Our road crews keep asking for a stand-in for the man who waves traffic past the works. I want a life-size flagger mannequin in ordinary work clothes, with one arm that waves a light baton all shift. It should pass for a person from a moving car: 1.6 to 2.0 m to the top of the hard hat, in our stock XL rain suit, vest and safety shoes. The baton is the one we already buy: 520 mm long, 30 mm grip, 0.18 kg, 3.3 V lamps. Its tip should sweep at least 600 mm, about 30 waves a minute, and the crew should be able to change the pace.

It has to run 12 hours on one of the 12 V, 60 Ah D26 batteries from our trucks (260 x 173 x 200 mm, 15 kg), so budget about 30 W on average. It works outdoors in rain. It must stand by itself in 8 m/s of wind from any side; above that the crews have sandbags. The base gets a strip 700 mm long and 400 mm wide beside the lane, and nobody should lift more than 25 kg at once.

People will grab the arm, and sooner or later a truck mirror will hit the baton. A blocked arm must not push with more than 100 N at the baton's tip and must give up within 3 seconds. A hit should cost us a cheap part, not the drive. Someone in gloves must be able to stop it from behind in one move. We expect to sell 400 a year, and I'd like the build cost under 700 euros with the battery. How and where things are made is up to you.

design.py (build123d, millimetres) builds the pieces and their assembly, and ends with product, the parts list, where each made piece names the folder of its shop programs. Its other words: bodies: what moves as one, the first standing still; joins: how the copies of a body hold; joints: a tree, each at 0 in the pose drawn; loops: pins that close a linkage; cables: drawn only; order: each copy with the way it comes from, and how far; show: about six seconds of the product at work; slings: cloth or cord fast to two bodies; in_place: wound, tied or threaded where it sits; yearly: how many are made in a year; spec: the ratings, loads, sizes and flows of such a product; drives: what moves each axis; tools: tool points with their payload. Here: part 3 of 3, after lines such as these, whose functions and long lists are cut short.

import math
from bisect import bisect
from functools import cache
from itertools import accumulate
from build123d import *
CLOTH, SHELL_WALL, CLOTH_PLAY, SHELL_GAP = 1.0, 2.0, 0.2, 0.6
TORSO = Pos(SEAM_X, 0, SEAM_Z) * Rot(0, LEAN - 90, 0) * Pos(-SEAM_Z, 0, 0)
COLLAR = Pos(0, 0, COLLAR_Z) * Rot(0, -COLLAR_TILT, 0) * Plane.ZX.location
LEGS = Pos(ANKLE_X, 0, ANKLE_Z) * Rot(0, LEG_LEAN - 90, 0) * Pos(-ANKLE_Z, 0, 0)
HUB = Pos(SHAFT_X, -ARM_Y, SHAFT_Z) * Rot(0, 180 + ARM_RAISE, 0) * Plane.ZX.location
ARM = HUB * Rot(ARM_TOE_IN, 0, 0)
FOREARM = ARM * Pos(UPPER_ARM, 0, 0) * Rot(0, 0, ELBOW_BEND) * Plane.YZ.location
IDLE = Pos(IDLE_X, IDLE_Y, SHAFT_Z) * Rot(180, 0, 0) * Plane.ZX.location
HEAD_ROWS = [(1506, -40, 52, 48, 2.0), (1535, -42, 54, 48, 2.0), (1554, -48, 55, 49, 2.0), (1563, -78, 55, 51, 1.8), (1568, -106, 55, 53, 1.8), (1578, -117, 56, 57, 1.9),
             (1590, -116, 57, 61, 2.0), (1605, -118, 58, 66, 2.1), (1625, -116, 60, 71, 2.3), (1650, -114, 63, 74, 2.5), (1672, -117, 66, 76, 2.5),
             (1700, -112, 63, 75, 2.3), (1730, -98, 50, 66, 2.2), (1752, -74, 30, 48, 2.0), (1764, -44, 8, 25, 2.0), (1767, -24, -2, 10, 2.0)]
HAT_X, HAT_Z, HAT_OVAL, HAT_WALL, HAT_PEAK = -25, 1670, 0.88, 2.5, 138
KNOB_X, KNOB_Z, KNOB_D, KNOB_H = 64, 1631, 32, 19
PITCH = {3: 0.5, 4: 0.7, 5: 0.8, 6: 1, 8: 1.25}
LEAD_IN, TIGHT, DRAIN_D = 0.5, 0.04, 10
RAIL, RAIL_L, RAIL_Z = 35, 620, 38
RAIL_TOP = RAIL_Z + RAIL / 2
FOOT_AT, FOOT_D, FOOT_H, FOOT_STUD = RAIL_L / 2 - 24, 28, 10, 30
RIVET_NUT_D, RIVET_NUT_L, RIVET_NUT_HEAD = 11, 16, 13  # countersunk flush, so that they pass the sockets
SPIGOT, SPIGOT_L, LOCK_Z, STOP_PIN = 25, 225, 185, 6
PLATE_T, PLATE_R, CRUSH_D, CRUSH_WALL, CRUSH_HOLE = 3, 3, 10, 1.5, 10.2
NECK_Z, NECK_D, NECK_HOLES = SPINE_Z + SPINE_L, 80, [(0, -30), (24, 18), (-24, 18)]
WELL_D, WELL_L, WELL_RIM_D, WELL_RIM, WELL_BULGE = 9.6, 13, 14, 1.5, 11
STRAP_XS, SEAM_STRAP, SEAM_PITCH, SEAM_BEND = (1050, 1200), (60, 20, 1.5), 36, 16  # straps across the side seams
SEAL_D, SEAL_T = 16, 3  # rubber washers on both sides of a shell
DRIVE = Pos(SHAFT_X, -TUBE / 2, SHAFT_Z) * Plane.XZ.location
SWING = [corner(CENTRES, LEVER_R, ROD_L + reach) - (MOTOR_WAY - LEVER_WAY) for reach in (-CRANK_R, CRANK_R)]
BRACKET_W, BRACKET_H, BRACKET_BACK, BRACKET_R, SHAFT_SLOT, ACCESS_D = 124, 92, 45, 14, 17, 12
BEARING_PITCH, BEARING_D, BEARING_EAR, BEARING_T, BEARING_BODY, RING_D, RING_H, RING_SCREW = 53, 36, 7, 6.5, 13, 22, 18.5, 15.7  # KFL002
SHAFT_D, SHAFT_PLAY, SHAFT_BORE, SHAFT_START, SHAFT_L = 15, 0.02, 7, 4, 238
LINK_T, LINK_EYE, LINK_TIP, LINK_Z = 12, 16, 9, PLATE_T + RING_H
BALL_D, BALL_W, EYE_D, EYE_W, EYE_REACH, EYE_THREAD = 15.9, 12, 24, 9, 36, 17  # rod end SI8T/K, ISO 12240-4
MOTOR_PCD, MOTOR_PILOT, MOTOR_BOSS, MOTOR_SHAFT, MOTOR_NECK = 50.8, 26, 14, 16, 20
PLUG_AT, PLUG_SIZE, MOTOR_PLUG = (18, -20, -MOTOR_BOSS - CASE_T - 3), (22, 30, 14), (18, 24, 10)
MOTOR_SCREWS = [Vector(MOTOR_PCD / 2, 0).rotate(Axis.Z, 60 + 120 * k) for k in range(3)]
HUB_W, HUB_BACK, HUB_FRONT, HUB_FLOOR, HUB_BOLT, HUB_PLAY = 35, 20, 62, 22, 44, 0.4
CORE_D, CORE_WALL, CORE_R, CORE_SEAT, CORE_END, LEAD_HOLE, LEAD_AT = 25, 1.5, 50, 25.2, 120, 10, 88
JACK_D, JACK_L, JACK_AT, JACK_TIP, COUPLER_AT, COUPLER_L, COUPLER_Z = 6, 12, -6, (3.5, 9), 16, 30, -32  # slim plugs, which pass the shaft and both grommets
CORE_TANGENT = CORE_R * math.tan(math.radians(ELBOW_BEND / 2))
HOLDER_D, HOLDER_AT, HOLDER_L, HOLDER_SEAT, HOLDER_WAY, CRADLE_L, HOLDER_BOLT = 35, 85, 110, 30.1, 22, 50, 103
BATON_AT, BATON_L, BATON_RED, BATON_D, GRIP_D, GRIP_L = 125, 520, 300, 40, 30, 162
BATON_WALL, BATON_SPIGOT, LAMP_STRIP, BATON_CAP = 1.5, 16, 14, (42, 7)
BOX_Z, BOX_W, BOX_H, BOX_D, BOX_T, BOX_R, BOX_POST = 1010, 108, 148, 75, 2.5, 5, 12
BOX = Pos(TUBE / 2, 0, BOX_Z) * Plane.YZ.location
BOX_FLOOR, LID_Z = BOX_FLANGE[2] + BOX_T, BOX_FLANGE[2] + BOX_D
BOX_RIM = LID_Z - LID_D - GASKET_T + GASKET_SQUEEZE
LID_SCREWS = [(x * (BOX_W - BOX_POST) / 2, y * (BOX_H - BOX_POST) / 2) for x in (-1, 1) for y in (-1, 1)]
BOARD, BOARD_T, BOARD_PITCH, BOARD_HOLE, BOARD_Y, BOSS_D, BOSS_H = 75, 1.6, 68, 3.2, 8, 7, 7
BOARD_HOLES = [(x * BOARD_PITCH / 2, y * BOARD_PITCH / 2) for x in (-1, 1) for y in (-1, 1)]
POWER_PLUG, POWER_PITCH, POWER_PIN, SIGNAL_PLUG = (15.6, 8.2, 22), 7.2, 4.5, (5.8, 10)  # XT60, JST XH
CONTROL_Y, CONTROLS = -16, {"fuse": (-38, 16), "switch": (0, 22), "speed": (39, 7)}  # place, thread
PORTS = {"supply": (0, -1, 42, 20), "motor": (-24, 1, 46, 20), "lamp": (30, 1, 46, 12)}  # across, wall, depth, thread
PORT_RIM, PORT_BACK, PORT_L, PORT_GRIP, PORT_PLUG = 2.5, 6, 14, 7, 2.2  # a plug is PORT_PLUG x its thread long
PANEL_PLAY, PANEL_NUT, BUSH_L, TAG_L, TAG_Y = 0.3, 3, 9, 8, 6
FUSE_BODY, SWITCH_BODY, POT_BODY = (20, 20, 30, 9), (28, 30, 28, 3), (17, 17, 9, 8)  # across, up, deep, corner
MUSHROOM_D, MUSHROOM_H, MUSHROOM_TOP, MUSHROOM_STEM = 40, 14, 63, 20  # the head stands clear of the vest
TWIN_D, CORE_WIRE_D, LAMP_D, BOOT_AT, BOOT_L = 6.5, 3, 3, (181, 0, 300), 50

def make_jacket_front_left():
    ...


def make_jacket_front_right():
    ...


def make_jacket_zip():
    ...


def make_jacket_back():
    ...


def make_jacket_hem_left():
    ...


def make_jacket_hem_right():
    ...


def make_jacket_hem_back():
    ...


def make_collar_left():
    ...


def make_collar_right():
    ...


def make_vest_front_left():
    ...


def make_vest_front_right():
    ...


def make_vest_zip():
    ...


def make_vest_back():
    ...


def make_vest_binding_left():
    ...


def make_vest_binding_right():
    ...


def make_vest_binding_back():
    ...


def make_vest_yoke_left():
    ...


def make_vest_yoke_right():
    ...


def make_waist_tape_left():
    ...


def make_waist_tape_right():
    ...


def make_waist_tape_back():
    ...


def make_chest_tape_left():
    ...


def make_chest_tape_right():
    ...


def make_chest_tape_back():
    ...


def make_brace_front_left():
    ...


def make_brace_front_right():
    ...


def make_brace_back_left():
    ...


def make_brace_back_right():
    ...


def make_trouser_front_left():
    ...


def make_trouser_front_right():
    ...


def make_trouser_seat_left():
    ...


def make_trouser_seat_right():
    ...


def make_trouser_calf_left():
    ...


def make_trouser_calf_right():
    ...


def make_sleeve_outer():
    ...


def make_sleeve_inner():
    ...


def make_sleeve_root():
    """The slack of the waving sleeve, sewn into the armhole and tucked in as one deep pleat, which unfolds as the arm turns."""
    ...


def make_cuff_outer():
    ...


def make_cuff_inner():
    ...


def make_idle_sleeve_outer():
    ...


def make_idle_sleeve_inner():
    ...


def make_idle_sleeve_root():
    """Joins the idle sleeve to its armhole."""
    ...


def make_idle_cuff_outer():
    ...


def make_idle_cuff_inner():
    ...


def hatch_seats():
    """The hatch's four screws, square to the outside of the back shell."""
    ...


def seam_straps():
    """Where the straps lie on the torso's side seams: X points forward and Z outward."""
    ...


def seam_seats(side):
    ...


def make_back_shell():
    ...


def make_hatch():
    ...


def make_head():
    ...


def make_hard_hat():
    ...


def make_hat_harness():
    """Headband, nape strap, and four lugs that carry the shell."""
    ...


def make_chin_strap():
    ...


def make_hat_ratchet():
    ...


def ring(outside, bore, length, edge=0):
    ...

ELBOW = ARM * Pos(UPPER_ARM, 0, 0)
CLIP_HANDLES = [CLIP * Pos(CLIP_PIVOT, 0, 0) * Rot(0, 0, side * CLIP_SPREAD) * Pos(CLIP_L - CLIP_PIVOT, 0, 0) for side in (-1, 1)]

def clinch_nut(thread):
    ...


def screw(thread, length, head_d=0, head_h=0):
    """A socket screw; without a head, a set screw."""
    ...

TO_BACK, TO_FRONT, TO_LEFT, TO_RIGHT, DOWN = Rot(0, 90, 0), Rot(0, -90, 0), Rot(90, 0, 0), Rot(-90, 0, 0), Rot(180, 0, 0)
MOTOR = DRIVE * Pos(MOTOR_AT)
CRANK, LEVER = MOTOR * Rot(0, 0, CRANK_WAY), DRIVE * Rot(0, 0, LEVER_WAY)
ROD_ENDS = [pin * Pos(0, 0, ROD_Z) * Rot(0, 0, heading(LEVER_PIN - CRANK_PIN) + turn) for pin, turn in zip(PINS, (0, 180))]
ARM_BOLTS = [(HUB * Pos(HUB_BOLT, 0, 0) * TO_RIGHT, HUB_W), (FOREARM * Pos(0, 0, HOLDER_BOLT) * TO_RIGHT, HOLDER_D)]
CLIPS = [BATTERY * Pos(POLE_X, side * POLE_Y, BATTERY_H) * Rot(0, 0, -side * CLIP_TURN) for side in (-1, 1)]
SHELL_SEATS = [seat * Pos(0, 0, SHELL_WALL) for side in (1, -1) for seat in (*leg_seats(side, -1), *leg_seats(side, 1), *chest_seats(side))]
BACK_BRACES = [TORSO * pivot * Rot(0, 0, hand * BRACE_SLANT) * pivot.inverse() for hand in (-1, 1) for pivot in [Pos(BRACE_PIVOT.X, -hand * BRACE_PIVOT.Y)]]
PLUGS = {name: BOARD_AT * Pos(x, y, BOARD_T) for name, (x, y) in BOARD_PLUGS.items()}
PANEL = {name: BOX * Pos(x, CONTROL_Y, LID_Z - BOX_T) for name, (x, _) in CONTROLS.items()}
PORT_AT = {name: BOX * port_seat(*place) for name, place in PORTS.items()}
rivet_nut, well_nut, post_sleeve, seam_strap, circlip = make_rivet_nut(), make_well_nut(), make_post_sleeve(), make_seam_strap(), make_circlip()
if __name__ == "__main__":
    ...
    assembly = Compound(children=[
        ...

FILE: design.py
        TORSO * make_back_shell(),  # Back shell-1
        *[seat * Pos(0, 0, -SHELL_WALL - SEAL_T) * ring(SEAL_D, 6, SEAL_T) for seat in SHELL_SEATS],  # Tab cushion
        *[seat * ring(SEAL_D, 6, SEAL_T) for seat in SHELL_SEATS],  # Shell washer
        *[seat * Pos(0, 0, SEAL_T) * screw(6, 16, 10.5, 3.3) for seat in SHELL_SEATS],  # Shell screw
        *[seat * Pos(0, 0, -SHELL_WALL - SEAL_T - PLATE_T) * DOWN * clinch_nut(6) for seat in SHELL_SEATS],  # Tab nut
        *[TORSO * strap * Rot(0, -SEAM_BEND / 2, 0) * seam_strap for strap in seam_straps()],  # Seam strap
        *[TORSO * seat * well_nut for side in (1, -1) for seat in seam_seats(side)],  # Seam nut
        *[TORSO * seat * Pos(0, 0, WELL_RIM + SEAM_STRAP[2]) * screw(5, 16, 9.5, 2.75) for side in (1, -1) for seat in seam_seats(side)],  # Seam screw
        TORSO * make_hatch(),  # Hatch-1
        *[TORSO * seat * well_nut for seat in hatch_seats()],  # Hatch nut
        *[TORSO * seat * Pos(0, 0, WELL_RIM + SHELL_WALL) * screw(5, 16, 9.5, 2.75) for seat in hatch_seats()],  # Hatch screw
        make_head(),  # Head-1
        *[Pos(x, y, HEAD_ROWS[0][0]) * DOWN * well_nut for x, y in NECK_HOLES],  # Neck nut
        *[Pos(x, y, NECK_Z) * DOWN * screw(5, 20, 9.5, 2.75) for x, y in NECK_HOLES],  # Neck screw
        Pos(HAT_X, 0, HAT_Z) * make_hard_hat(),  # Hard hat-1
        make_hat_harness(),  # Hat harness-1
        make_chin_strap(),  # Chin strap-1
        Pos(KNOB_X, 0, KNOB_Z) * TO_BACK * make_hat_ratchet(),  # Hat ratchet-1

        LEGS * make_trouser_front_left(),  # Trouser front left-1
        LEGS * make_trouser_front_right(),  # Trouser front right-1
        LEGS * make_trouser_seat_left(),  # Trouser seat left-1
        LEGS * make_trouser_seat_right(),  # Trouser seat right-1
        LEGS * make_trouser_calf_left(),  # Trouser calf left-1
        LEGS * make_trouser_calf_right(),  # Trouser calf right-1
        TORSO * make_jacket_front_left(),  # Jacket front left-1
        TORSO * make_jacket_front_right(),  # Jacket front right-1
        TORSO * make_jacket_zip(),  # Jacket zip-1
        TORSO * make_jacket_back(),  # Jacket back-1
        TORSO * make_jacket_hem_left(),  # Jacket hem left-1
        TORSO * make_jacket_hem_right(),  # Jacket hem right-1
        TORSO * make_jacket_hem_back(),  # Jacket hem back-1
        COLLAR * make_collar_left(),  # Collar left-1
        COLLAR * make_collar_right(),  # Collar right-1
        make_sleeve_root(),  # Sleeve root-1
        ARM * make_sleeve_outer(),  # Sleeve outer-1
        ARM * make_sleeve_inner(),  # Sleeve inner-1
        ARM * make_cuff_outer(),  # Cuff outer-1
        ARM * make_cuff_inner(),  # Cuff inner-1
        make_idle_sleeve_root(),  # Idle sleeve root-1
        IDLE * make_idle_sleeve_outer(),  # Idle sleeve outer-1
        IDLE * make_idle_sleeve_inner(),  # Idle sleeve inner-1
        IDLE * make_idle_cuff_outer(),  # Idle cuff outer-1
        IDLE * make_idle_cuff_inner(),  # Idle cuff inner-1
        TORSO * make_vest_front_left(),  # Vest front left-1
        TORSO * make_vest_front_right(),  # Vest front right-1
        TORSO * make_vest_zip(),  # Vest zip-1
        TORSO * make_vest_back(),  # Vest back-1
        TORSO * make_vest_binding_left(),  # Vest binding left-1
        TORSO * make_vest_binding_right(),  # Vest binding right-1
        TORSO * make_vest_binding_back(),  # Vest binding back-1
        TORSO * make_vest_yoke_left(),  # Vest yoke left-1
        TORSO * make_vest_yoke_right(),  # Vest yoke right-1
        TORSO * make_waist_tape_left(),  # Waist tape left-1
        TORSO * make_waist_tape_right(),  # Waist tape right-1
        TORSO * make_waist_tape_back(),  # Waist tape back-1
        TORSO * make_chest_tape_left(),  # Chest tape left-1
        TORSO * make_chest_tape_right(),  # Chest tape right-1
        TORSO * make_chest_tape_back(),  # Chest tape back-1
        TORSO * make_brace_front_left(),  # Brace front left-1
        TORSO * make_brace_front_right(),  # Brace front right-1
        BACK_BRACES[0] * make_brace_back_left(),  # Brace back left-1
        BACK_BRACES[1] * make_brace_back_right(),  # Brace back right-1
    ])


# ---- Product
STEEL, PLATE = "mild steel S235", "structural steel S355"
BLUE, YELLOW, ORANGE, SILVER = "#1f3f96 fabric", "#d9b521 fabric", "#f2501e fabric", "#c9ccd2 fabric"
GEARMOTOR = "DC worm gear motor 12 V 10 A, 52:1, 15 N m at 25 rpm, 40 rpm unloaded, IP53"
BEARING_UNIT, ROD_END = "sealed flange bearing unit KFL002, 15 bore", "rod end bearing SI8T/K, M8"
BATON, HAT = "LED traffic baton 520 mm, 3.3 V 0.3 W", "hard hat with ratchet harness and chin strap"
PLUS_CLIP, MINUS_CLIP = "battery spring clip terminal 30 A, red", "battery spring clip terminal 30 A, black"
ENCLOSURE = "flanged die-cast enclosure 148 x 108 x 75 with lid and gasket, IP65, drilled to order"
STOP_SWITCH = "mushroom stop switch 22 mm with 15 mm stem extension, push to stop, twist to run, 12 V 20 A, IP65"
JACKET = "rain jacket XL, coated polyester, front zip, ordered with a hemmed opening in the back"
TROUSERS = "rain trousers XL, coated polyester, elastic waist"
VEST = "high-visibility vest XL, ISO 20471, front zip, ordered with a hemmed opening in the back"


def made(material, finish, *names, **more):
    return {name: {"folder": name.lower().replace(" ", "_"), "material": material, "finish": finish, **more} for name in names}


def unit(name, material, finish, grams, *threads, **more):
    return {"bought": name, "material": material, "finish": finish, "grams": grams, **({"threads": list(threads)} if threads else {}), **more}


def garment(name, finish, grams, *panels):
    return {panel: unit(name, "fabric", finish, grams) for panel in panels}


def both(name):
    return [f"{name} {hand}" for hand in HANDS]


def thread(d, start, end, pitch=None, male=False):
    """A thread between two points, or between two heights on the Z axis."""
    start, end = (list(p) if isinstance(p, tuple) else [0, 0, p] for p in (start, end))
    return {"male": male, "d": d, "pitch": pitch or PITCH[d], "from": start, "to": end}


def copies(name, *numbers):
    return [f"{name}-{k}" for k in numbers]


def one(*names):
    return [f"{name}-1" for name in names]


def point(place, x=0, y=0, z=0):
    return list((place * Pos(x, y, z)).position)


def way(place, x=0, y=0, z=0):
    return list((place * Pos(x, y, z)).position - place.position)


def put(names, source=None, travel=40):
    return {"put": [names] if isinstance(names, str) else names, **({"from": source, "travel": travel} if source else {})}


def joined(kind, *pairs):
    return [[*(name if name[-1].isdigit() else f"{name}-1" for name in pair), kind] for pair in pairs]


def via(place, at, toward, body="frame"):
    return [body, point(place, *at), way(place, *toward)]


def port_back(name, toward, x=0):
    return via(PORT_AT[name], (x, 0, -PORT_BACK), toward)


def port_tail(name, toward):
    return via(PORT_AT[name], (0, 0, PORT_L + PORT_PLUG * PORTS[name][3] - PORT_GRIP), toward)


def lead(d, colour, *points):
    return {"d": d, "finish": f"{colour} rubber", "through": list(points)}


FRONT, BACK, LEFT, RIGHT, ABOVE, BELOW, WORLD = [-1, 0, 0], [1, 0, 0], [0, -1, 0], [0, 1, 0], [0, 0, 1], [0, 0, -1], Location()
HANDS = ("left", "right")

MADE = {
    **made(STEEL, "zinc steel", "Rail", "Cross member", "Spigot", "Battery support", "Crush sleeve", "Post sleeve"),
    **made(PLATE, "zinc steel", "Rail socket", "Drive bracket", "Bracket gusset", "Crank", "Rocker lever"),
    **made(STEEL, "grey paint", "Leg post", "Hip bar", "Spine", "Shoulder bar"),
    **made(PLATE, "grey paint", "Neck plate", "Calf tab", "Hip tab", "Chest tab", "Shoulder tab"),
    **made("free-cutting steel 11SMnPb30", "zinc steel", "Link rod", "Pin spacer", "Shaft collar"),
    **made("stainless steel 304", "stainless steel", "Shoulder shaft"),
    **made("aluminium 6061-T6", "aluminium", "Arm hub", "Baton holder", "Arm core", "Idle core"),
    **made("aluminium 5052-H32", "aluminium", "Seam strap"),
    **made("FR4", "green plastic", "Speed board"),
    **made("rubber EPDM", "black rubber", "Shaft washer"),
    **made("foam", "dark grey plastic", "Arm pad", "Cuff pad", "Shoulder pad"),
    **made("PETG", "clear", "Crank guard"),
    **made("ABS", "#d8d2c4 plastic", "Leg front left", "Leg front right", "Leg back left", "Leg back right", "Chest shell", "Back shell", "Hatch"),
    **made("PVC", "#b98560 plastic", "Head"),
}
CLOTHES = {
    **garment(JACKET, BLUE, 130, "Jacket back"), **garment(JACKET, BLUE, 70, *both("Jacket front")), **garment(JACKET, BLUE, 15, "Jacket zip", *both("Collar")),
    **garment(JACKET, BLUE, 4, "Jacket hem back", *both("Jacket hem")), **garment(JACKET, BLUE, 12, "Cuff outer", "Cuff inner", "Idle cuff outer", "Idle cuff inner"),
    **garment(JACKET, YELLOW, 26, "Sleeve outer", "Sleeve inner", "Idle sleeve outer", "Idle sleeve inner"), **garment(JACKET, YELLOW, 4, "Sleeve root", "Idle sleeve root"),
    **garment(TROUSERS, BLUE, 60, *both("Trouser front")), **garment(TROUSERS, BLUE, 40, *both("Trouser seat")), **garment(TROUSERS, YELLOW, 55, *both("Trouser calf")),
    **garment(VEST, ORANGE, 45, "Vest back"), **garment(VEST, ORANGE, 20, *both("Vest front")), **garment(VEST, ORANGE, 12, "Vest zip"),
    **garment(VEST, ORANGE, 2, "Vest binding back", *both("Vest binding"), *both("Vest yoke")), **garment(VEST, SILVER, 8, "Waist tape back", "Chest tape back"),
    **garment(VEST, SILVER, 4, *both("Waist tape"), *both("Chest tape"), *both("Brace front"), *both("Brace back")),
}
FRAME_TABS = ["Calf tab-1", "Hip tab-1", "Calf tab-2", "Hip tab-2", "Chest tab-1", "Chest tab-2", "Shoulder tab-1"]

product = {
    "name": "Traffic flagger robot",
    "yearly": 400,
    "pieces": {
        **MADE, **CLOTHES,
        "Gearmotor": unit(GEARMOTOR, "aluminium A380", "dark grey paint", 2850, *[thread(6, (at.X, at.Y, 0), (at.X, at.Y, -MOTOR_BOSS - 2)) for at in MOTOR_SCREWS]),
        "Motor shaft": unit(GEARMOTOR, "steel C45", "zinc steel", 150, thread(6, LINK_Z + LINK_T - LEAD_IN, LINK_Z + LINK_T - 16)),
        "Motor plug": unit("keyed two-pole blade plug 25 A", "PA6", "white plastic", 6),
        "Flange bearing": unit(BEARING_UNIT, "zinc", "zinc steel", 65),
        "Bearing ring": unit(BEARING_UNIT, "stainless steel 420", "stainless steel", 25, thread(4, (RING_D / 2, 0, RING_SCREW), (SHAFT_D / 2, 0, RING_SCREW))),
        "Rod end": unit(ROD_END, "steel C45", "zinc steel", 34, thread(8, (EYE_REACH, 0, 0), (EYE_REACH - EYE_THREAD, 0, 0))),
        "Rod ball": unit(ROD_END, "bearing steel 100Cr6", "chrome", 10),
        "Key": unit("parallel key DIN 6885 B 5x5x12, C45+C, zinc-plated", "steel C45", "zinc steel", 2),

        "Shear key": unit("aluminium shear key 5x5x12, DIN 6885 B", "aluminium 3003-H14", "aluminium", 1),
        "Circlip": unit("circlip DIN 471 15 x 1", "stainless spring steel 301", "stainless steel", 1, flexible=True),
        "Post pin": unit("spring pin ISO 8752 6x30", "stainless spring steel 301", "stainless steel", 4),
        "Crank washer": unit("wide washer ISO 7094 M6", STEEL, "zinc steel", 5),
        "Baton handle": unit(BATON, "ABS", "black plastic", 95, thread(BATON_D - 2 * BATON_WALL, BATON_L - BATON_RED, BATON_L - BATON_RED + BATON_SPIGOT, 2, True)),
        "Baton lamps": unit(BATON, "FR4", "white plastic", 15),
        "Baton tube": unit(BATON, "PC", "#f4502c plastic", 72, thread(BATON_D - 2 * BATON_WALL, 0, BATON_SPIGOT + 4, 2)),
        "Baton plug": unit("slim barrel plug 3.5 x 1.35", "PVC", "black plastic", 3),
        "Arm connector": unit("slim keyed in-line connector pair, 2 pins, 1 A", "PA6", "black plastic", 4),
        "Arm grommet": unit("push-in cable grommet 10", "rubber EPDM", "black rubber", 1),
        "Band clamp": unit("worm-drive hose clip 25-40", "stainless steel 304", "stainless steel", 18),
        "Battery": unit("lead-acid battery 12 V 60 Ah, JIS D26", "PP", "black plastic", 15000),
        "Battery strap": unit("webbing strap 15 mm with cam buckle", "fabric", "#2a2420 fabric", 40),
        "Plus clip": unit(PLUS_CLIP, "steel DC01", "zinc steel", 30),
        "Minus clip": unit(MINUS_CLIP, "steel DC01", "zinc steel", 30),
        "Plus grip": unit(PLUS_CLIP, "PVC", "#c0281e plastic", 3),
        "Minus grip": unit(MINUS_CLIP, "PVC", "black plastic", 3),
        "Lead splitter": unit("twin-lead splice connector with in-line fuse 6.3 x 32, 25 A", "PVC", "#3f9a9a plastic", 8),
        "Supply connector": unit("keyed connector pair XT60, 30 A, pins on the board", "PA6", "yellow plastic", 7),
        "Motor connector": unit("keyed connector pair XT60, 30 A, sockets on the board", "PA6", "black plastic", 7),
        "Speed connector": unit("keyed connector pair JST XH, 3 pins", "PA6", "white plastic", 1),
        "Lamp connector": unit("keyed connector pair JST XH, 2 pins", "PA6", "white plastic", 1),
        "Fuse holder": unit("sealed panel fuse holder 6.3 x 32 with time-lag fuse 15 A, IP65", "PBT-GF30", "black plastic", 16, thread(16, 0, BUSH_L, 1, True)),
        "Switch": unit(STOP_SWITCH, "PBT-GF30", "black plastic", 50, thread(22, 0, BUSH_L, 1, True), thread(MUSHROOM_STEM, MUSHROOM_TOP - MUSHROOM_H, MUSHROOM_TOP - MUSHROOM_H / 2, 1, True)),
        "Stop button": unit(STOP_SWITCH, "PA6", "#c0281e plastic", 12, thread(MUSHROOM_STEM, 0, MUSHROOM_H / 2, 1)),
        "Potentiometer": unit("potentiometer 10k linear, 16 mm, with sealed spindle and bush, IP65", "zinc", "zinc steel", 8, thread(7, 0, BUSH_L, 0.75, True)),
        "Holder nut": unit("panel nut M16x1", "brass C360", "nickel", 2, thread(16, 0, PANEL_NUT, 1)),
        "Switch nut": unit("panel nut M22x1", "brass C360", "nickel", 5, thread(22, 0, PANEL_NUT, 1)),
        "Spindle nut": unit("panel nut M7x0.75", "brass C360", "nickel", 1, thread(7, 0, PANEL_NUT, 0.75)),
        "Speed knob": unit("push-on knob 20 for a knurled 6 mm spindle", "ABS", "black plastic", 3),
        "Control box": unit(ENCLOSURE, "aluminium A380", "grey paint", 400, *[thread(4, (x, y, BOX_RIM), (x, y, BOX_RIM - BOX_POST)) for x, y in LID_SCREWS],
                            *[thread(3, (x, y + BOARD_Y, BOX_FLOOR + BOSS_H), (x, y + BOARD_Y, BOX_FLOOR)) for x, y in BOARD_HOLES]),
        "Control lid": unit(ENCLOSURE, "aluminium A380", "grey paint", 155),
        "Lid gasket": unit(ENCLOSURE, "rubber EPDM", "black rubber", 3),
        **{name: unit(f"keyed panel connector M{size}x1, {kind}, with seal, IP67", "PA6", "black plastic", size, thread(size, 0, PORT_L, 1, True))
           for name, size, kind in (("Supply inlet", 20, "2 pins, 25 A"), ("Motor outlet", 20, "2 sockets, 25 A"), ("Lamp outlet", 12, "2 sockets, 4 A"))},
        **{name: unit(f"keyed screw-on plug M{size}x1, {kind}, with cable clamp, IP67", "PA6", "black plastic", size, thread(size, 0, -PORT_GRIP, 1))
           for name, size, kind in (("Supply lead plug", 20, "2 sockets, 25 A"), ("Motor lead plug", 20, "2 pins, 25 A"), ("Lamp lead plug", 12, "2 pins, 4 A"))},
        "Large port nut": unit("panel nut M20x1", "brass C360", "nickel", 4, thread(20, 0, PANEL_NUT, 1)),
        "Small port nut": unit("panel nut M12x1", "brass C360", "nickel", 2, thread(12, 0, PANEL_NUT, 1)),
        "Hard hat": unit(HAT, "ABS", "#eceef6 plastic", 270),
        "Hat harness": unit(HAT, "TPE", "#55585a plastic", 35),
        "Chin strap": unit(HAT, "fabric", "#2a2420 fabric", 8),
        "Hat ratchet": unit(HAT, "PA6", "#2f9a5c plastic", 14),
        "Shoe left": unit("safety shoe, left", "leather", "#1c1c20 leather", 420),
        "Shoe right": unit("safety shoe, right", "leather", "#1c1c20 leather", 420),
        "End cap": unit("ribbed tube insert 35 x 35", "LDPE", "black plastic", 7),
        "Foot": unit("levelling foot 28 on a steel stud M8", "PA6", "black plastic", 25, thread(8, RAIL_TOP - RAIL, FOOT_H + FOOT_STUD, male=True)),
        "Rivet nut": unit("rivet nut M8, countersunk", STEEL, "zinc steel", 6, thread(8, 0, -RIVET_NUT_L)),
        "Weld nut": unit("weld nut DIN 929 M8", STEEL, "steel", 6, thread(8, 0, 6.5)),
        "Core cap": unit("rubber tube plug 25", "rubber EPDM", "black rubber", 7),
        "Lead grommet": unit("push-in cable grommet 17", "rubber EPDM", "black rubber", 1),
        **{name: unit("rubber well nut M5 with brass thread", "rubber EPDM", "black rubber", 2, thread(5, WELL_RIM, -WELL_L)) for name in ("Hatch nut", "Neck nut", "Seam nut")},
        "Tab cushion": unit("self-adhesive rubber washer 6 x 16 x 3", "rubber EPDM", "black rubber", 1),
        "Shell washer": unit("rubber washer 6 x 16 x 3", "rubber EPDM", "black rubber", 1),
        # Screws of the drive, the hub, the rails and the shells go in with medium thread lock.
        **{name: {"bought": standard, "finish": "zinc steel"} for name, standard in {
            "Rail screw": "ISO4026 M8x10", "Post bolt": "ISO4017 M8x45", "Post nut": "ISO7040 M8", "Bracket bolt": "ISO7380 M6x40", "Bracket nut": "CLINCH M6", "Motor screw": "ISO4762 M6x16",
            "Crank screw": "ISO7380 M6x16", "Pin screw": "ISO4762 M8x35", "Rod nut": "ISO4035 M8", "Lever screw": "ISO4026 M4x8", "Collar screw": "ISO4026 M5x6",
            "Ring screw": "ISO4026 M4x4", "Inner bearing screw": "ISO4762 M6x16", "Inner bearing nut": "CLINCH M6", "Outer bearing screw": "ISO4762 M6x20",
            "Outer bearing nut": "ISO7040 M6", "Guard screw": "ISO7380 M4x8", "Guard nut": "CLINCH M4", "Hub screw": "ISO4026 M4x8", "Arm bolt": "ISO4762 M5x45",
            "Arm nut": "ISO7040 M5", "Box bolt": "ISO7380 M6x45", "Box nut": "ISO7040 M6", "Lid screw": "ISO7045 M4x25", "Seam screw": "ISO7380 M5x16",
            "Board screw": "ISO7045 M3x6", "Shell screw": "ISO7380 M6x16", "Tab nut": "CLINCH M6", "Idle bolt": "ISO7380 M6x40", "Idle nut": "ISO7040 M6",
            "Hatch screw": "ISO7380 M5x16", "Neck screw": "ISO7380 M5x20"}.items()},
    },
    "bodies": {
        "frame": [],
        "crank": one("Motor shaft", "Key", "Crank", "Crank washer", "Crank screw", "Pin spacer", "Rod ball", "Pin screw"),
        "rod": ["Link rod-1", *copies("Rod end", 1, 2), *copies("Rod nut", 1, 2)],
        "arm": ["Key-2", "Pin spacer-2", "Rod ball-2", "Pin screw-2",
                *(copy for name in ("Bearing ring", "Ring screw", "Arm bolt", "Arm nut", "Band clamp", "Circlip") for copy in copies(name, 1, 2)),
                *one("Shoulder shaft", "Rocker lever", "Lever screw", "Shaft collar", "Collar screw", "Shaft washer", "Arm hub", "Shear key", "Hub screw", "Arm core", "Arm pad", "Cuff pad", "Shoulder pad",
                     "Arm grommet", "Arm connector", "Baton plug", "Baton holder", "Baton handle", "Baton lamps", "Baton tube", "Sleeve outer", "Sleeve inner", "Cuff outer", "Cuff inner")],
    },
    "joins": [
        # MIG fillet welds
        *joined("weld", *[(f"{bar}-{i}", f"{side}-{k}") for bar, side in (("Cross member", "Rail socket"), ("Battery support", "Rail")) for i in (1, 2) for k in (1, 2)],
                *[(f"{a}-{k}", f"{b}-{k}") for a, b in (("Spigot", "Rail socket"), ("Weld nut", "Rail socket"), ("Calf tab", "Leg post"), ("Hip tab", "Leg post")) for k in (1, 2)],
                ("Leg post-1", "Hip bar"), ("Leg post-2", "Hip bar"), *[(name, "Spine") for name in ("Hip bar", "Shoulder bar", "Neck plate", "Chest tab-1", "Chest tab-2")],
                ("Shoulder tab", "Shoulder bar"), ("Bracket gusset", "Drive bracket")),
        *joined("press", *[(f"End cap-{k}", f"Rail-{2 - k % 2}") for k in (1, 2, 3, 4)], *[(f"Post pin-{k}", f"Leg post-{k}") for k in (1, 2)],
                *[(f"Seam nut-{k}", "Chest shell" if k <= 4 else "Back shell") for k in range(1, 9)],
                *[(copy, "Drive bracket") for copy in copies("Bracket nut", 1, 2, 3, 4) + copies("Inner bearing nut", 1, 2) + copies("Guard nut", 1, 2, 3, 4)],
                *[(copy, "Back shell") for copy in copies("Hatch nut", 1, 2, 3, 4)], *[(copy, "Head") for copy in copies("Neck nut", 1, 2, 3)],
                ("Core cap", "Idle core"), ("Lead grommet", "Drive bracket"), ("Arm grommet", "Arm core"), ("Baton plug", "Baton handle"), ("Cuff pad", "Baton handle"),
                ("Shaft washer", "Shoulder shaft"), ("Shoulder pad", "Arm hub"), ("Speed knob", "Potentiometer"), ("Motor plug", "Gearmotor"),
                *[(f"{name} grip-{k}", f"{name} clip") for name in ("Plus", "Minus") for k in (1, 2)]),
        *joined("crimp", *[(f"Rivet nut-{k}", f"Rail-{(k + 1) // 2}") for k in (1, 2, 3, 4)]),
        *joined("clamp", *[(clip, name) for clip in copies("Band clamp", 1, 2) for name in ("Baton holder", "Baton handle")],
                ("Plus clip", "Battery"), ("Minus clip", "Battery"), ("Hat harness", "Head")),
        *joined("solder", *[(f"{name} connector", "Speed board") for name in ("Supply", "Motor", "Speed", "Lamp")]),
        *joined("glue", ("Arm pad-1", "Arm core"), ("Arm pad-2", "Idle core"), ("Arm pad-3", "Idle core"),
                ("Sleeve inner", "Arm pad-1"), ("Cuff inner", "Cuff pad"), ("Idle sleeve inner", "Arm pad-2")),
        *joined("rests", ("Battery", "Battery support-1"), ("Battery", "Battery support-2"), ("Battery", "Rail-1"), ("Battery", "Rail-2"),
                ("Battery strap", "Battery"), ("Jacket back", "Back shell"), ("Vest back", "Jacket back")),
        # The garments come sewn; jacket and vest open at their zips.
        *joined("sew", ("Collar left", "Collar right"), ("Trouser front left", "Trouser front right"), ("Trouser seat left", "Trouser seat right"),
                *[pair for hand in HANDS for pair in (
                    (f"Trouser front {hand}", f"Trouser seat {hand}"), (f"Trouser front {hand}", f"Trouser calf {hand}"), (f"Trouser seat {hand}", f"Trouser calf {hand}"),
                    (f"Collar {hand}", f"Jacket front {hand}"), (f"Vest yoke {hand}", f"Vest front {hand}"), (f"Vest yoke {hand}", "Vest back"),
                    (f"Brace front {hand}", f"Vest front {hand}"), (f"Brace back {hand}", "Vest back"))],
                *[(front, f"{name} {other}") for name in ("Jacket", "Vest") for front in both(f"{name} front") for other in ("back", "zip")],
                *[(f"{band} {side.split()[-1]}", f"{name} {side}") for band, name in (("Jacket hem", "Jacket"), ("Vest binding", "Vest"), ("Waist tape", "Vest"), ("Chest tape", "Vest"))
                  for side in ("front left", "front right", "back")],
                *[(f"{sleeve} root", other) for sleeve, hand in zip(("Sleeve", "Idle sleeve"), HANDS) for other in (f"Jacket front {hand}", "Jacket back", f"{sleeve} inner")],
                *[pair for sleeve, cuff in (("Sleeve", "Cuff"), ("Idle sleeve", "Idle cuff")) for pair in (
                    (f"{sleeve} outer", f"{sleeve} inner"), (f"{cuff} outer", f"{cuff} inner"), (f"{cuff} outer", f"{sleeve} outer"), (f"{cuff} inner", f"{sleeve} inner"))]),
    ],
    "joints": [
        {"name": "crank", "type": "hinge", "on": "frame", "moves": "crank", "at": point(CRANK), "axis": RIGHT},
        {"name": "crank pin", "type": "hinge", "on": "crank", "moves": "rod", "at": point(ROD_ENDS[0]), "axis": RIGHT},
        {"name": "shoulder", "type": "hinge", "on": "frame", "moves": "arm", "at": point(DRIVE, z=BRACKET_W / 2), "axis": RIGHT, "range": [math.floor(SWING[0]), math.ceil(SWING[1])]},
    ],
    "loops": [{"between": ["rod", "arm"], "at": point(ROD_ENDS[1]), "axis": RIGHT}],
    "slings": [["Sleeve root-1", "frame", "arm"]],
    # The worm locks itself, so there is no brake. The bare motor stalls at 80 N m and 42 A; the peak is what it gives at the board's limit of 12 A.
    # That is 30 N m at the shoulder in mid-stroke, or 47 N at the baton's tip, and under the 44 N m of the shear key.
    "drives": [{"joint": "crank", "by": one("Gearmotor", "Motor shaft"), "rated": 15, "peak": 19, "speed": 240, "brake": False}],
    "tools": [{"on": "Baton tube-1", "at": point(FOREARM, z=BATON_AT + BATON_L), "payload_kg": 0.18}],
    # Rails: 12 V from the battery, 2.5 A mean, 10 A at rated torque and 12 A at most; 5 V 5 mA from U1 and 3.3 V 0.1 A from U2 on the speed board.
    # Supply: clips, 25 A fuse, twin lead 2 x 2.5 mm2, supply inlet; its red core goes through the 15 A fuse and the stop switch to J1, its black core straight to J1.
    # The stop switch cuts motor and lamp; its button stands out of the back of the vest. Q2 blocks a reversed battery.
    # Gearmotor: a full bridge of Q1 and Q3 to Q5 (110 A each), through J2, the motor outlet and a twin lead 2 x 2.5 mm2 to the motor plug. No brake, encoder or sensor.
    # It starts softly and is held to 12 A. After a stall of 2 s it rests for 0.2 s, is turned back for 0.15 s without the soft start, and is latched off.
    # A flat battery latches it off too. Either lasts until the stop switch is pushed and released.
    # Speed potentiometer: three cores to the header RV1.
    # Baton lamp: J4, the lamp outlet and a twin lead 2 x 0.25 mm2 through the hollow shaft, the arm connector and the arm core to the baton's plug.
    # Every lead is made and tested with its plugs on. The spare length that lets the lid come off and the baton come out is left undrawn
    "cables": [
        lead(CORE_WIRE_D, "red", via(CLIPS[0] * CLIP_HANDLES[1], (0, 0, 0), (1, 0, 0)), via(WORLD, BOOT_AT, ABOVE)),
        lead(CORE_WIRE_D, "black", via(CLIPS[1] * CLIP_HANDLES[1], (0, 0, 0), (1, 0, 0)), via(WORLD, (256, -40, 264), (0.2, -1, 0)), via(WORLD, (240, -112, 260), FRONT),
             via(WORLD, (196, -40, 264), (-0.4, 1, 0)), via(WORLD, BOOT_AT, ABOVE)),
        lead(TWIN_D, "black", via(Pos(BOOT_AT), (0, 0, BOOT_L), ABOVE), via(WORLD, (151, 0, 505), (-0.16, 0, 1)), via(WORLD, (117, 0, 700), (-0.12, 0, 1)),
             via(WORLD, (97, 0, 815), (-0.35, 0, 1)), port_tail("supply", BELOW)),
        lead(CORE_WIRE_D, "red", port_back("supply", BELOW, 3), via(BOX, (-4, -48, 52), (-1, 1, 0.3)), via(BOX, (-34, -42, 42), (-0.5, 0.4, -1)), via(BOX, (-38, -32, 29), RIGHT),
             via(PANEL["fuse"], (0, -TAG_Y, -FUSE_BODY[2] - TAG_L), ABOVE)),
        lead(CORE_WIRE_D, "red", via(PANEL["fuse"], (0, TAG_Y, -FUSE_BODY[2] - TAG_L), BELOW), via(BOX, (-19, CONTROL_Y + TAG_Y, 29), BACK),
             via(PANEL["switch"], (0, TAG_Y, -SWITCH_BODY[2] - TAG_L), ABOVE)),
        lead(CORE_WIRE_D, "red", via(PANEL["switch"], (0, -TAG_Y, -SWITCH_BODY[2] - TAG_L / 2), (-1, -0.1, 0.2)), via(PLUGS["J1"], (POWER_PITCH / 2, 0, POWER_PLUG[2]), (-0.4, 0, -1))),
        lead(CORE_WIRE_D, "black", port_back("supply", BELOW, -3), via(BOX, (-18, -42, 45), (-0.6, 1, 0.3)), via(PLUGS["J1"], (-POWER_PITCH / 2, 0, POWER_PLUG[2]), BELOW)),
        lead(CORE_WIRE_D, "grey", via(PANEL["speed"], (0, 0, -POT_BODY[2] - TAG_L), BELOW), via(PLUGS["RV1"], (0, 0, SIGNAL_PLUG[1]), BELOW)),
        *[lead(CORE_WIRE_D, colour, via(PLUGS["J2"], (side * POWER_PITCH / 2, 0, POWER_PLUG[2]), ABOVE), port_back("motor", ABOVE, 3 * side)) for side, colour in ((1, "red"), (-1, "black"))],
        lead(LAMP_D, "black", via(PLUGS["J4"], (0, 0, SIGNAL_PLUG[1]), ABOVE), port_back("lamp", ABOVE)),
        lead(TWIN_D, "black", port_tail("motor", ABOVE), via(WORLD, (35, 38, 1185), (-1, 0.6, 0.5)),
             via(MOTOR * Pos(PLUG_AT), (0, -(PLUG_SIZE[1] + MOTOR_PLUG[1]) / 2, -PLUG_SIZE[2] / 2), (0, 1, 0))),
        lead(LAMP_D, "black", port_tail("lamp", ABOVE), via(WORLD, (58, 36, 1230), ABOVE), via(DRIVE, (2, -40, -28), (0, 1, 0)), via(DRIVE, (0, 0, -6), ABOVE),
             via(DRIVE, (0, 0, SHAFT_START), ABOVE, "arm"),
             via(HUB, (0, 0, -HUB_W / 2), BELOW, "arm"), via(ARM, (COUPLER_AT, 0, COUPLER_Z), BACK, "arm")),
        lead(LAMP_D, "black", via(ARM, (COUPLER_AT + COUPLER_L, 0, COUPLER_Z), BACK, "arm"),
             via(ARM, (LEAD_AT, 0, 1 - CORE_D / 2), (1, 0, 1.8), "arm"), via(ARM, (LEAD_AT + 30, 0, 2), BACK, "arm"), via(ELBOW, (-CORE_TANGENT, 0, 0), BACK, "arm"),
             via(FOREARM, (0, 0, CORE_TANGENT), ABOVE, "arm"), via(FOREARM, (JACK_AT, 0, HOLDER_BOLT), ABOVE, "arm"), via(FOREARM, (JACK_AT, 0, BATON_AT - JACK_L), ABOVE, "arm")),
    ],
    "order": [
        # Stand
        put("Rail socket-1"), put(copies("Cross member", 1, 2), RIGHT), put("Rail socket-2", RIGHT), put(copies("Spigot", 1, 2), ABOVE), put(copies("Weld nut", 1, 2), BELOW, 10),
        {"group": "rails", "steps": [put("Rail-1"), put(copies("Battery support", 1, 2), RIGHT), put("Rail-2", RIGHT), put(copies("Rivet nut", 1, 2, 3, 4), BELOW, 20)]},
        put("@rails", BACK, 450), put(copies("Rail screw", 1, 2), BELOW, 15), put(copies("Foot", 1, 2, 3, 4), BELOW, 25),
        put(copies("End cap", 1, 2), FRONT), put(copies("End cap", 3, 4), BACK), put(one("Shoe left", "Shoe right"), ABOVE, 190),
        # Frame
        *[{"group": f"tab {k}", "steps": [put(tab), put(f"Tab nut-{k}", BACK, 10), put(f"Tab nut-{k + len(FRAME_TABS)}", FRONT, 10)]} for k, tab in enumerate(FRAME_TABS, 1)],
        {"group": "body frame", "steps": [
            put("Hip bar-1"), put(copies("Leg post", 1, 2), BELOW), put("Spine-1", ABOVE), put("Shoulder bar-1", RIGHT), put("Neck plate-1", ABOVE),
            *[put(f"@tab {k}", LEFT) for k in (1, 4, 5)], *[put(f"@tab {k}", RIGHT) for k in (2, 3, 6)], put("@tab 7", BELOW), put("Post pin-1", LEFT), put("Post pin-2", RIGHT)]},
        put("@body frame", ABOVE, SPIGOT_L), put(copies("Post sleeve", 1, 2), BACK), put(copies("Post bolt", 1, 2), BACK, 50), put(copies("Post nut", 1, 2), FRONT),
        {"group": "head", "steps": [put("Head-1"), put(copies("Neck nut", 1, 2, 3), BELOW)]},
        put("@head", ABOVE), put(copies("Neck screw", 1, 2, 3), BELOW, 25),
        # Drive, built on the bench
        {"group": "shaft", "steps": [
            put("Shoulder shaft-1"), put("Key-2", way(LEVER, x=-1)), put("Rocker lever-1", RIGHT), put("Lever screw-1", way(LEVER, x=-1)),
            put(one("Flange bearing", "Bearing ring"), RIGHT), put("Shaft collar-1", LEFT, 160), put(["Flange bearing-2", "Bearing ring-2"], LEFT, 150),
            put("Ring screw-1", FRONT), put(["Collar screw-1", "Ring screw-2"], ABOVE),
            put("Shaft washer-1", LEFT, 90), put("Circlip-1", LEFT, 45), put("Shear key-1", way(LEVER, x=-1))]},
        {"group": "link", "steps": [
            put("Link rod-1"), *[put(names, way(at, x=-1)) for k, at in enumerate(ROD_ENDS, 1) for names in ([f"Rod nut-{k}"], [f"Rod end-{k}", f"Rod ball-{k}"])]]},
        {"group": "drive", "steps": [
            put("Drive bracket-1"), put("Bracket gusset-1", BELOW), put("Lead grommet-1", RIGHT), put(copies("Bracket nut", 1, 2, 3, 4), LEFT, 10), put(copies("Inner bearing nut", 1, 2) + copies("Guard nut", 1, 2, 3, 4), RIGHT, 10),
            put(one("Gearmotor", "Motor shaft"), RIGHT), put(copies("Motor screw", 1, 2, 3), LEFT), put("Key-1", way(CRANK, x=-1)),
            put("Crank-1", LEFT), put("Crank washer-1", LEFT), put("Crank screw-1", LEFT),
            put("@shaft", ABOVE, 100), put(copies("Inner bearing screw", 1, 2), LEFT, 20), put(copies("Outer bearing screw", 1, 2), LEFT), put(copies("Outer bearing nut", 1, 2), RIGHT, 15),
            put(copies("Pin spacer", 1, 2), LEFT, 15), put("@link", FRONT, 120), put(copies("Pin screw", 1, 2), LEFT),
            put("Crank guard-1", LEFT, 80), put(copies("Guard screw", 1, 2, 3, 4), LEFT)]},
        put(copies("Crush sleeve", 1, 2, 3, 4), RIGHT), put(copies("Crush sleeve", 5, 6), FRONT),
        put("@drive", LEFT, 90), put(copies("Bracket bolt", 1, 2, 3, 4), RIGHT, 45), put("Motor plug-1", BELOW, 20),
        # Electrics
        {"group": "box", "steps": [
            put("Control box-1"), put("Supply inlet-1", ABOVE, 20), put(one("Motor outlet", "Lamp outlet"), BELOW, 20),
            put("Large port nut-1", BELOW, 15), put(["Large port nut-2", "Small port nut-1"], ABOVE, 15)]},
        {"group": "board", "steps": [put("Speed board-1"), put(one("Supply connector", "Motor connector", "Speed connector", "Lamp connector"), BACK)]},
        {"group": "panel", "steps": [
            put("Control lid-1"), put(one("Fuse holder", "Switch", "Potentiometer"), FRONT, 75), put(one("Holder nut", "Switch nut", "Spindle nut"), BACK, 60), put(one("Speed knob", "Stop button"), BACK)]},
        put("@box", BACK, 160), put(copies("Box bolt", 1, 2), FRONT, 50), put(copies("Box nut", 1, 2), BACK, 13), put("@board", BACK, 90), put(copies("Board screw", 1, 2, 3, 4), BACK, 80),
        put("Lid gasket-1", BACK), put("@panel", BACK, 90), put(copies("Lid screw", 1, 2, 3, 4), BACK), put("Supply lead plug-1", BELOW, 15), put(one("Motor lead plug", "Lamp lead plug"), ABOVE, 15),
        # Idle arm and shells
        {"group": "idle arm", "steps": [
            put("Idle core-1"), put("Core cap-1", BELOW), put("Arm pad-2", BELOW, 400), put("Arm pad-3", BELOW, 120),
            *[put(f"Idle {name} {half}-1", side, 130) for half, side in (("inner", LEFT), ("outer", RIGHT)) for name in ("sleeve", "cuff")], put("Idle sleeve root-1", LEFT, 80)]},
        put("@idle arm", RIGHT, 60), put("Crush sleeve-7", FRONT), put("Idle bolt-1", BACK, 50), put("Idle nut-1", FRONT),
        *[step for side, name, first in ((1, "front", 1), (-1, "back", 1 + len(FRAME_TABS))) for numbers in [range(first, first + len(FRAME_TABS))] for step in (
            put(copies("Tab cushion", *numbers), [-side, 0, 0]),
            put(one(*both(f"Leg {name}")), way(LEGS, z=side), 170), put("Chest shell-1" if side > 0 else "Back shell-1", way(TORSO, z=side), 170),
            put(copies("Shell washer", *numbers), [-side, 0, 0]), put(copies("Shell screw", *numbers), [-side, 0, 0]))],
        *[put(f"Seam {name}-{k}", way(TORSO * at, z=1), 18)
          for name, places in (("nut", seam_seats(1) + seam_seats(-1)), ("strap", seam_straps()), ("screw", seam_seats(1) + seam_seats(-1))) for k, at in enumerate(places, 1)],
        *[put(f"Hatch nut-{k}", way(TORSO * seat, z=1)) for k, seat in enumerate(hatch_seats(), 1)], put("Hatch-1", BACK, 80),
        *[put(f"Hatch screw-{k}", way(TORSO * seat, z=1)) for k, seat in enumerate(hatch_seats(), 1)],
        # Dressing. The garments go on whole: the trousers with the frame lifted off its spigots, jacket and vest unzipped, and the waving arm down its sleeve from inside.
        *[put(f"Trouser {name} {hand}-1", way(LEGS, z=side), 180) for name, side in (("front", 1), ("seat", -1), ("calf", -1)) for hand in HANDS],
        *[put(name, way(TORSO, z=1), 230) for name in one(*both("Jacket front"), *both("Jacket hem"), "Jacket zip")],
        *[put(name, way(TORSO, z=-1), 180) for name in one("Jacket back", "Jacket hem back")], put("Collar left-1", LEFT, 200), put("Collar right-1", RIGHT, 200),
        *[put(name, way(TORSO, z=-1), 180) for name in one("Vest back", "Vest binding back", "Waist tape back", "Chest tape back", *both("Brace back"))],
        *[put(name, way(TORSO, z=1), 200) for pair in ("Vest front", "Vest yoke", "Vest binding", "Waist tape", "Chest tape", "Brace front") for name in one(*both(pair))],
        put("Vest zip-1", way(TORSO, z=1), 200),
        # Moving arm
        {"group": "baton", "steps": [put("Baton handle-1"), put("Baton lamps-1", way(FOREARM, z=1)), put("Baton tube-1", way(FOREARM, z=1), BATON_RED),
                                     put("Cuff pad-1", way(FOREARM, z=-1), GRIP_L), put("Baton plug-1", way(FOREARM, z=-1))]},
        {"group": "waving arm", "steps": [
            put("Arm core-1"), put("Arm pad-1", way(ARM, x=-1), 160), put("Arm grommet-1", way(ARM, z=-1)),
            put("Arm hub-1", way(ARM, x=-1), 50), put("Baton holder-1", way(FOREARM, z=1), 50),
            *[put(f"Arm {name}-{k}", way(at, z=side), 50) for k, (at, _) in enumerate(ARM_BOLTS, 1) for name, side in (("bolt", 1), ("nut", -1))],
            put("Band clamp-1", way(FOREARM, z=1)), put("Band clamp-2", way(FOREARM, z=1)), put("@baton", way(FOREARM, z=1), 80),
            *[put(f"{name} inner-1", way(ARM, z=1), 60) for name in ("Sleeve", "Cuff")]]},
        # With the sleeve turned back, the hub is slid up to its inner circlip and secured, and the lamp lead is coupled.
        put("Sleeve root-1", LEFT, 80), put("@waving arm", LEFT, 80), put("Circlip-2", LEFT), put("Hub screw-1", way(HUB, y=-1), 12), put(one("Shoulder pad", "Arm connector"), LEFT),
        *[put(f"{name} outer-1", way(ARM, z=-1), 60) for name in ("Sleeve", "Cuff")],
        {"put": ["Hat harness-1"], "in_place": "tied"}, {"put": ["Chin strap-1"], "in_place": "tied"}, put("Hat ratchet-1", BACK), put("Hard hat-1", ABOVE, 120),
        put("Battery-1", BACK, 200), {"put": ["Battery strap-1"], "in_place": "tied"},
        *[step for name, at in zip(("Plus", "Minus"), CLIPS) for step in (
            put(f"{name} clip-1", ABOVE), *[put(f"{name} grip-{k}", way(at * handle, x=1), 50) for k, handle in enumerate(CLIP_HANDLES, 1)])],
        put("Lead splitter-1", BACK, 100),
    ],
    "show": [{"light": True, "seconds": 0.5}, {"move": {"crank": 1080}, "seconds": 6, "steady": True}],
    # The narrow stand is rated for 8 m/s of wind and tips at about 11; in more, sandbags go across the front of the rails.
    "spec": {"size": [None, None, 1800], "grams": 35000, "volts": 12, "watts": 30, "run_hours": 12, "loads": [{"joint": "shoulder", "newton_metres": 5}]},
}
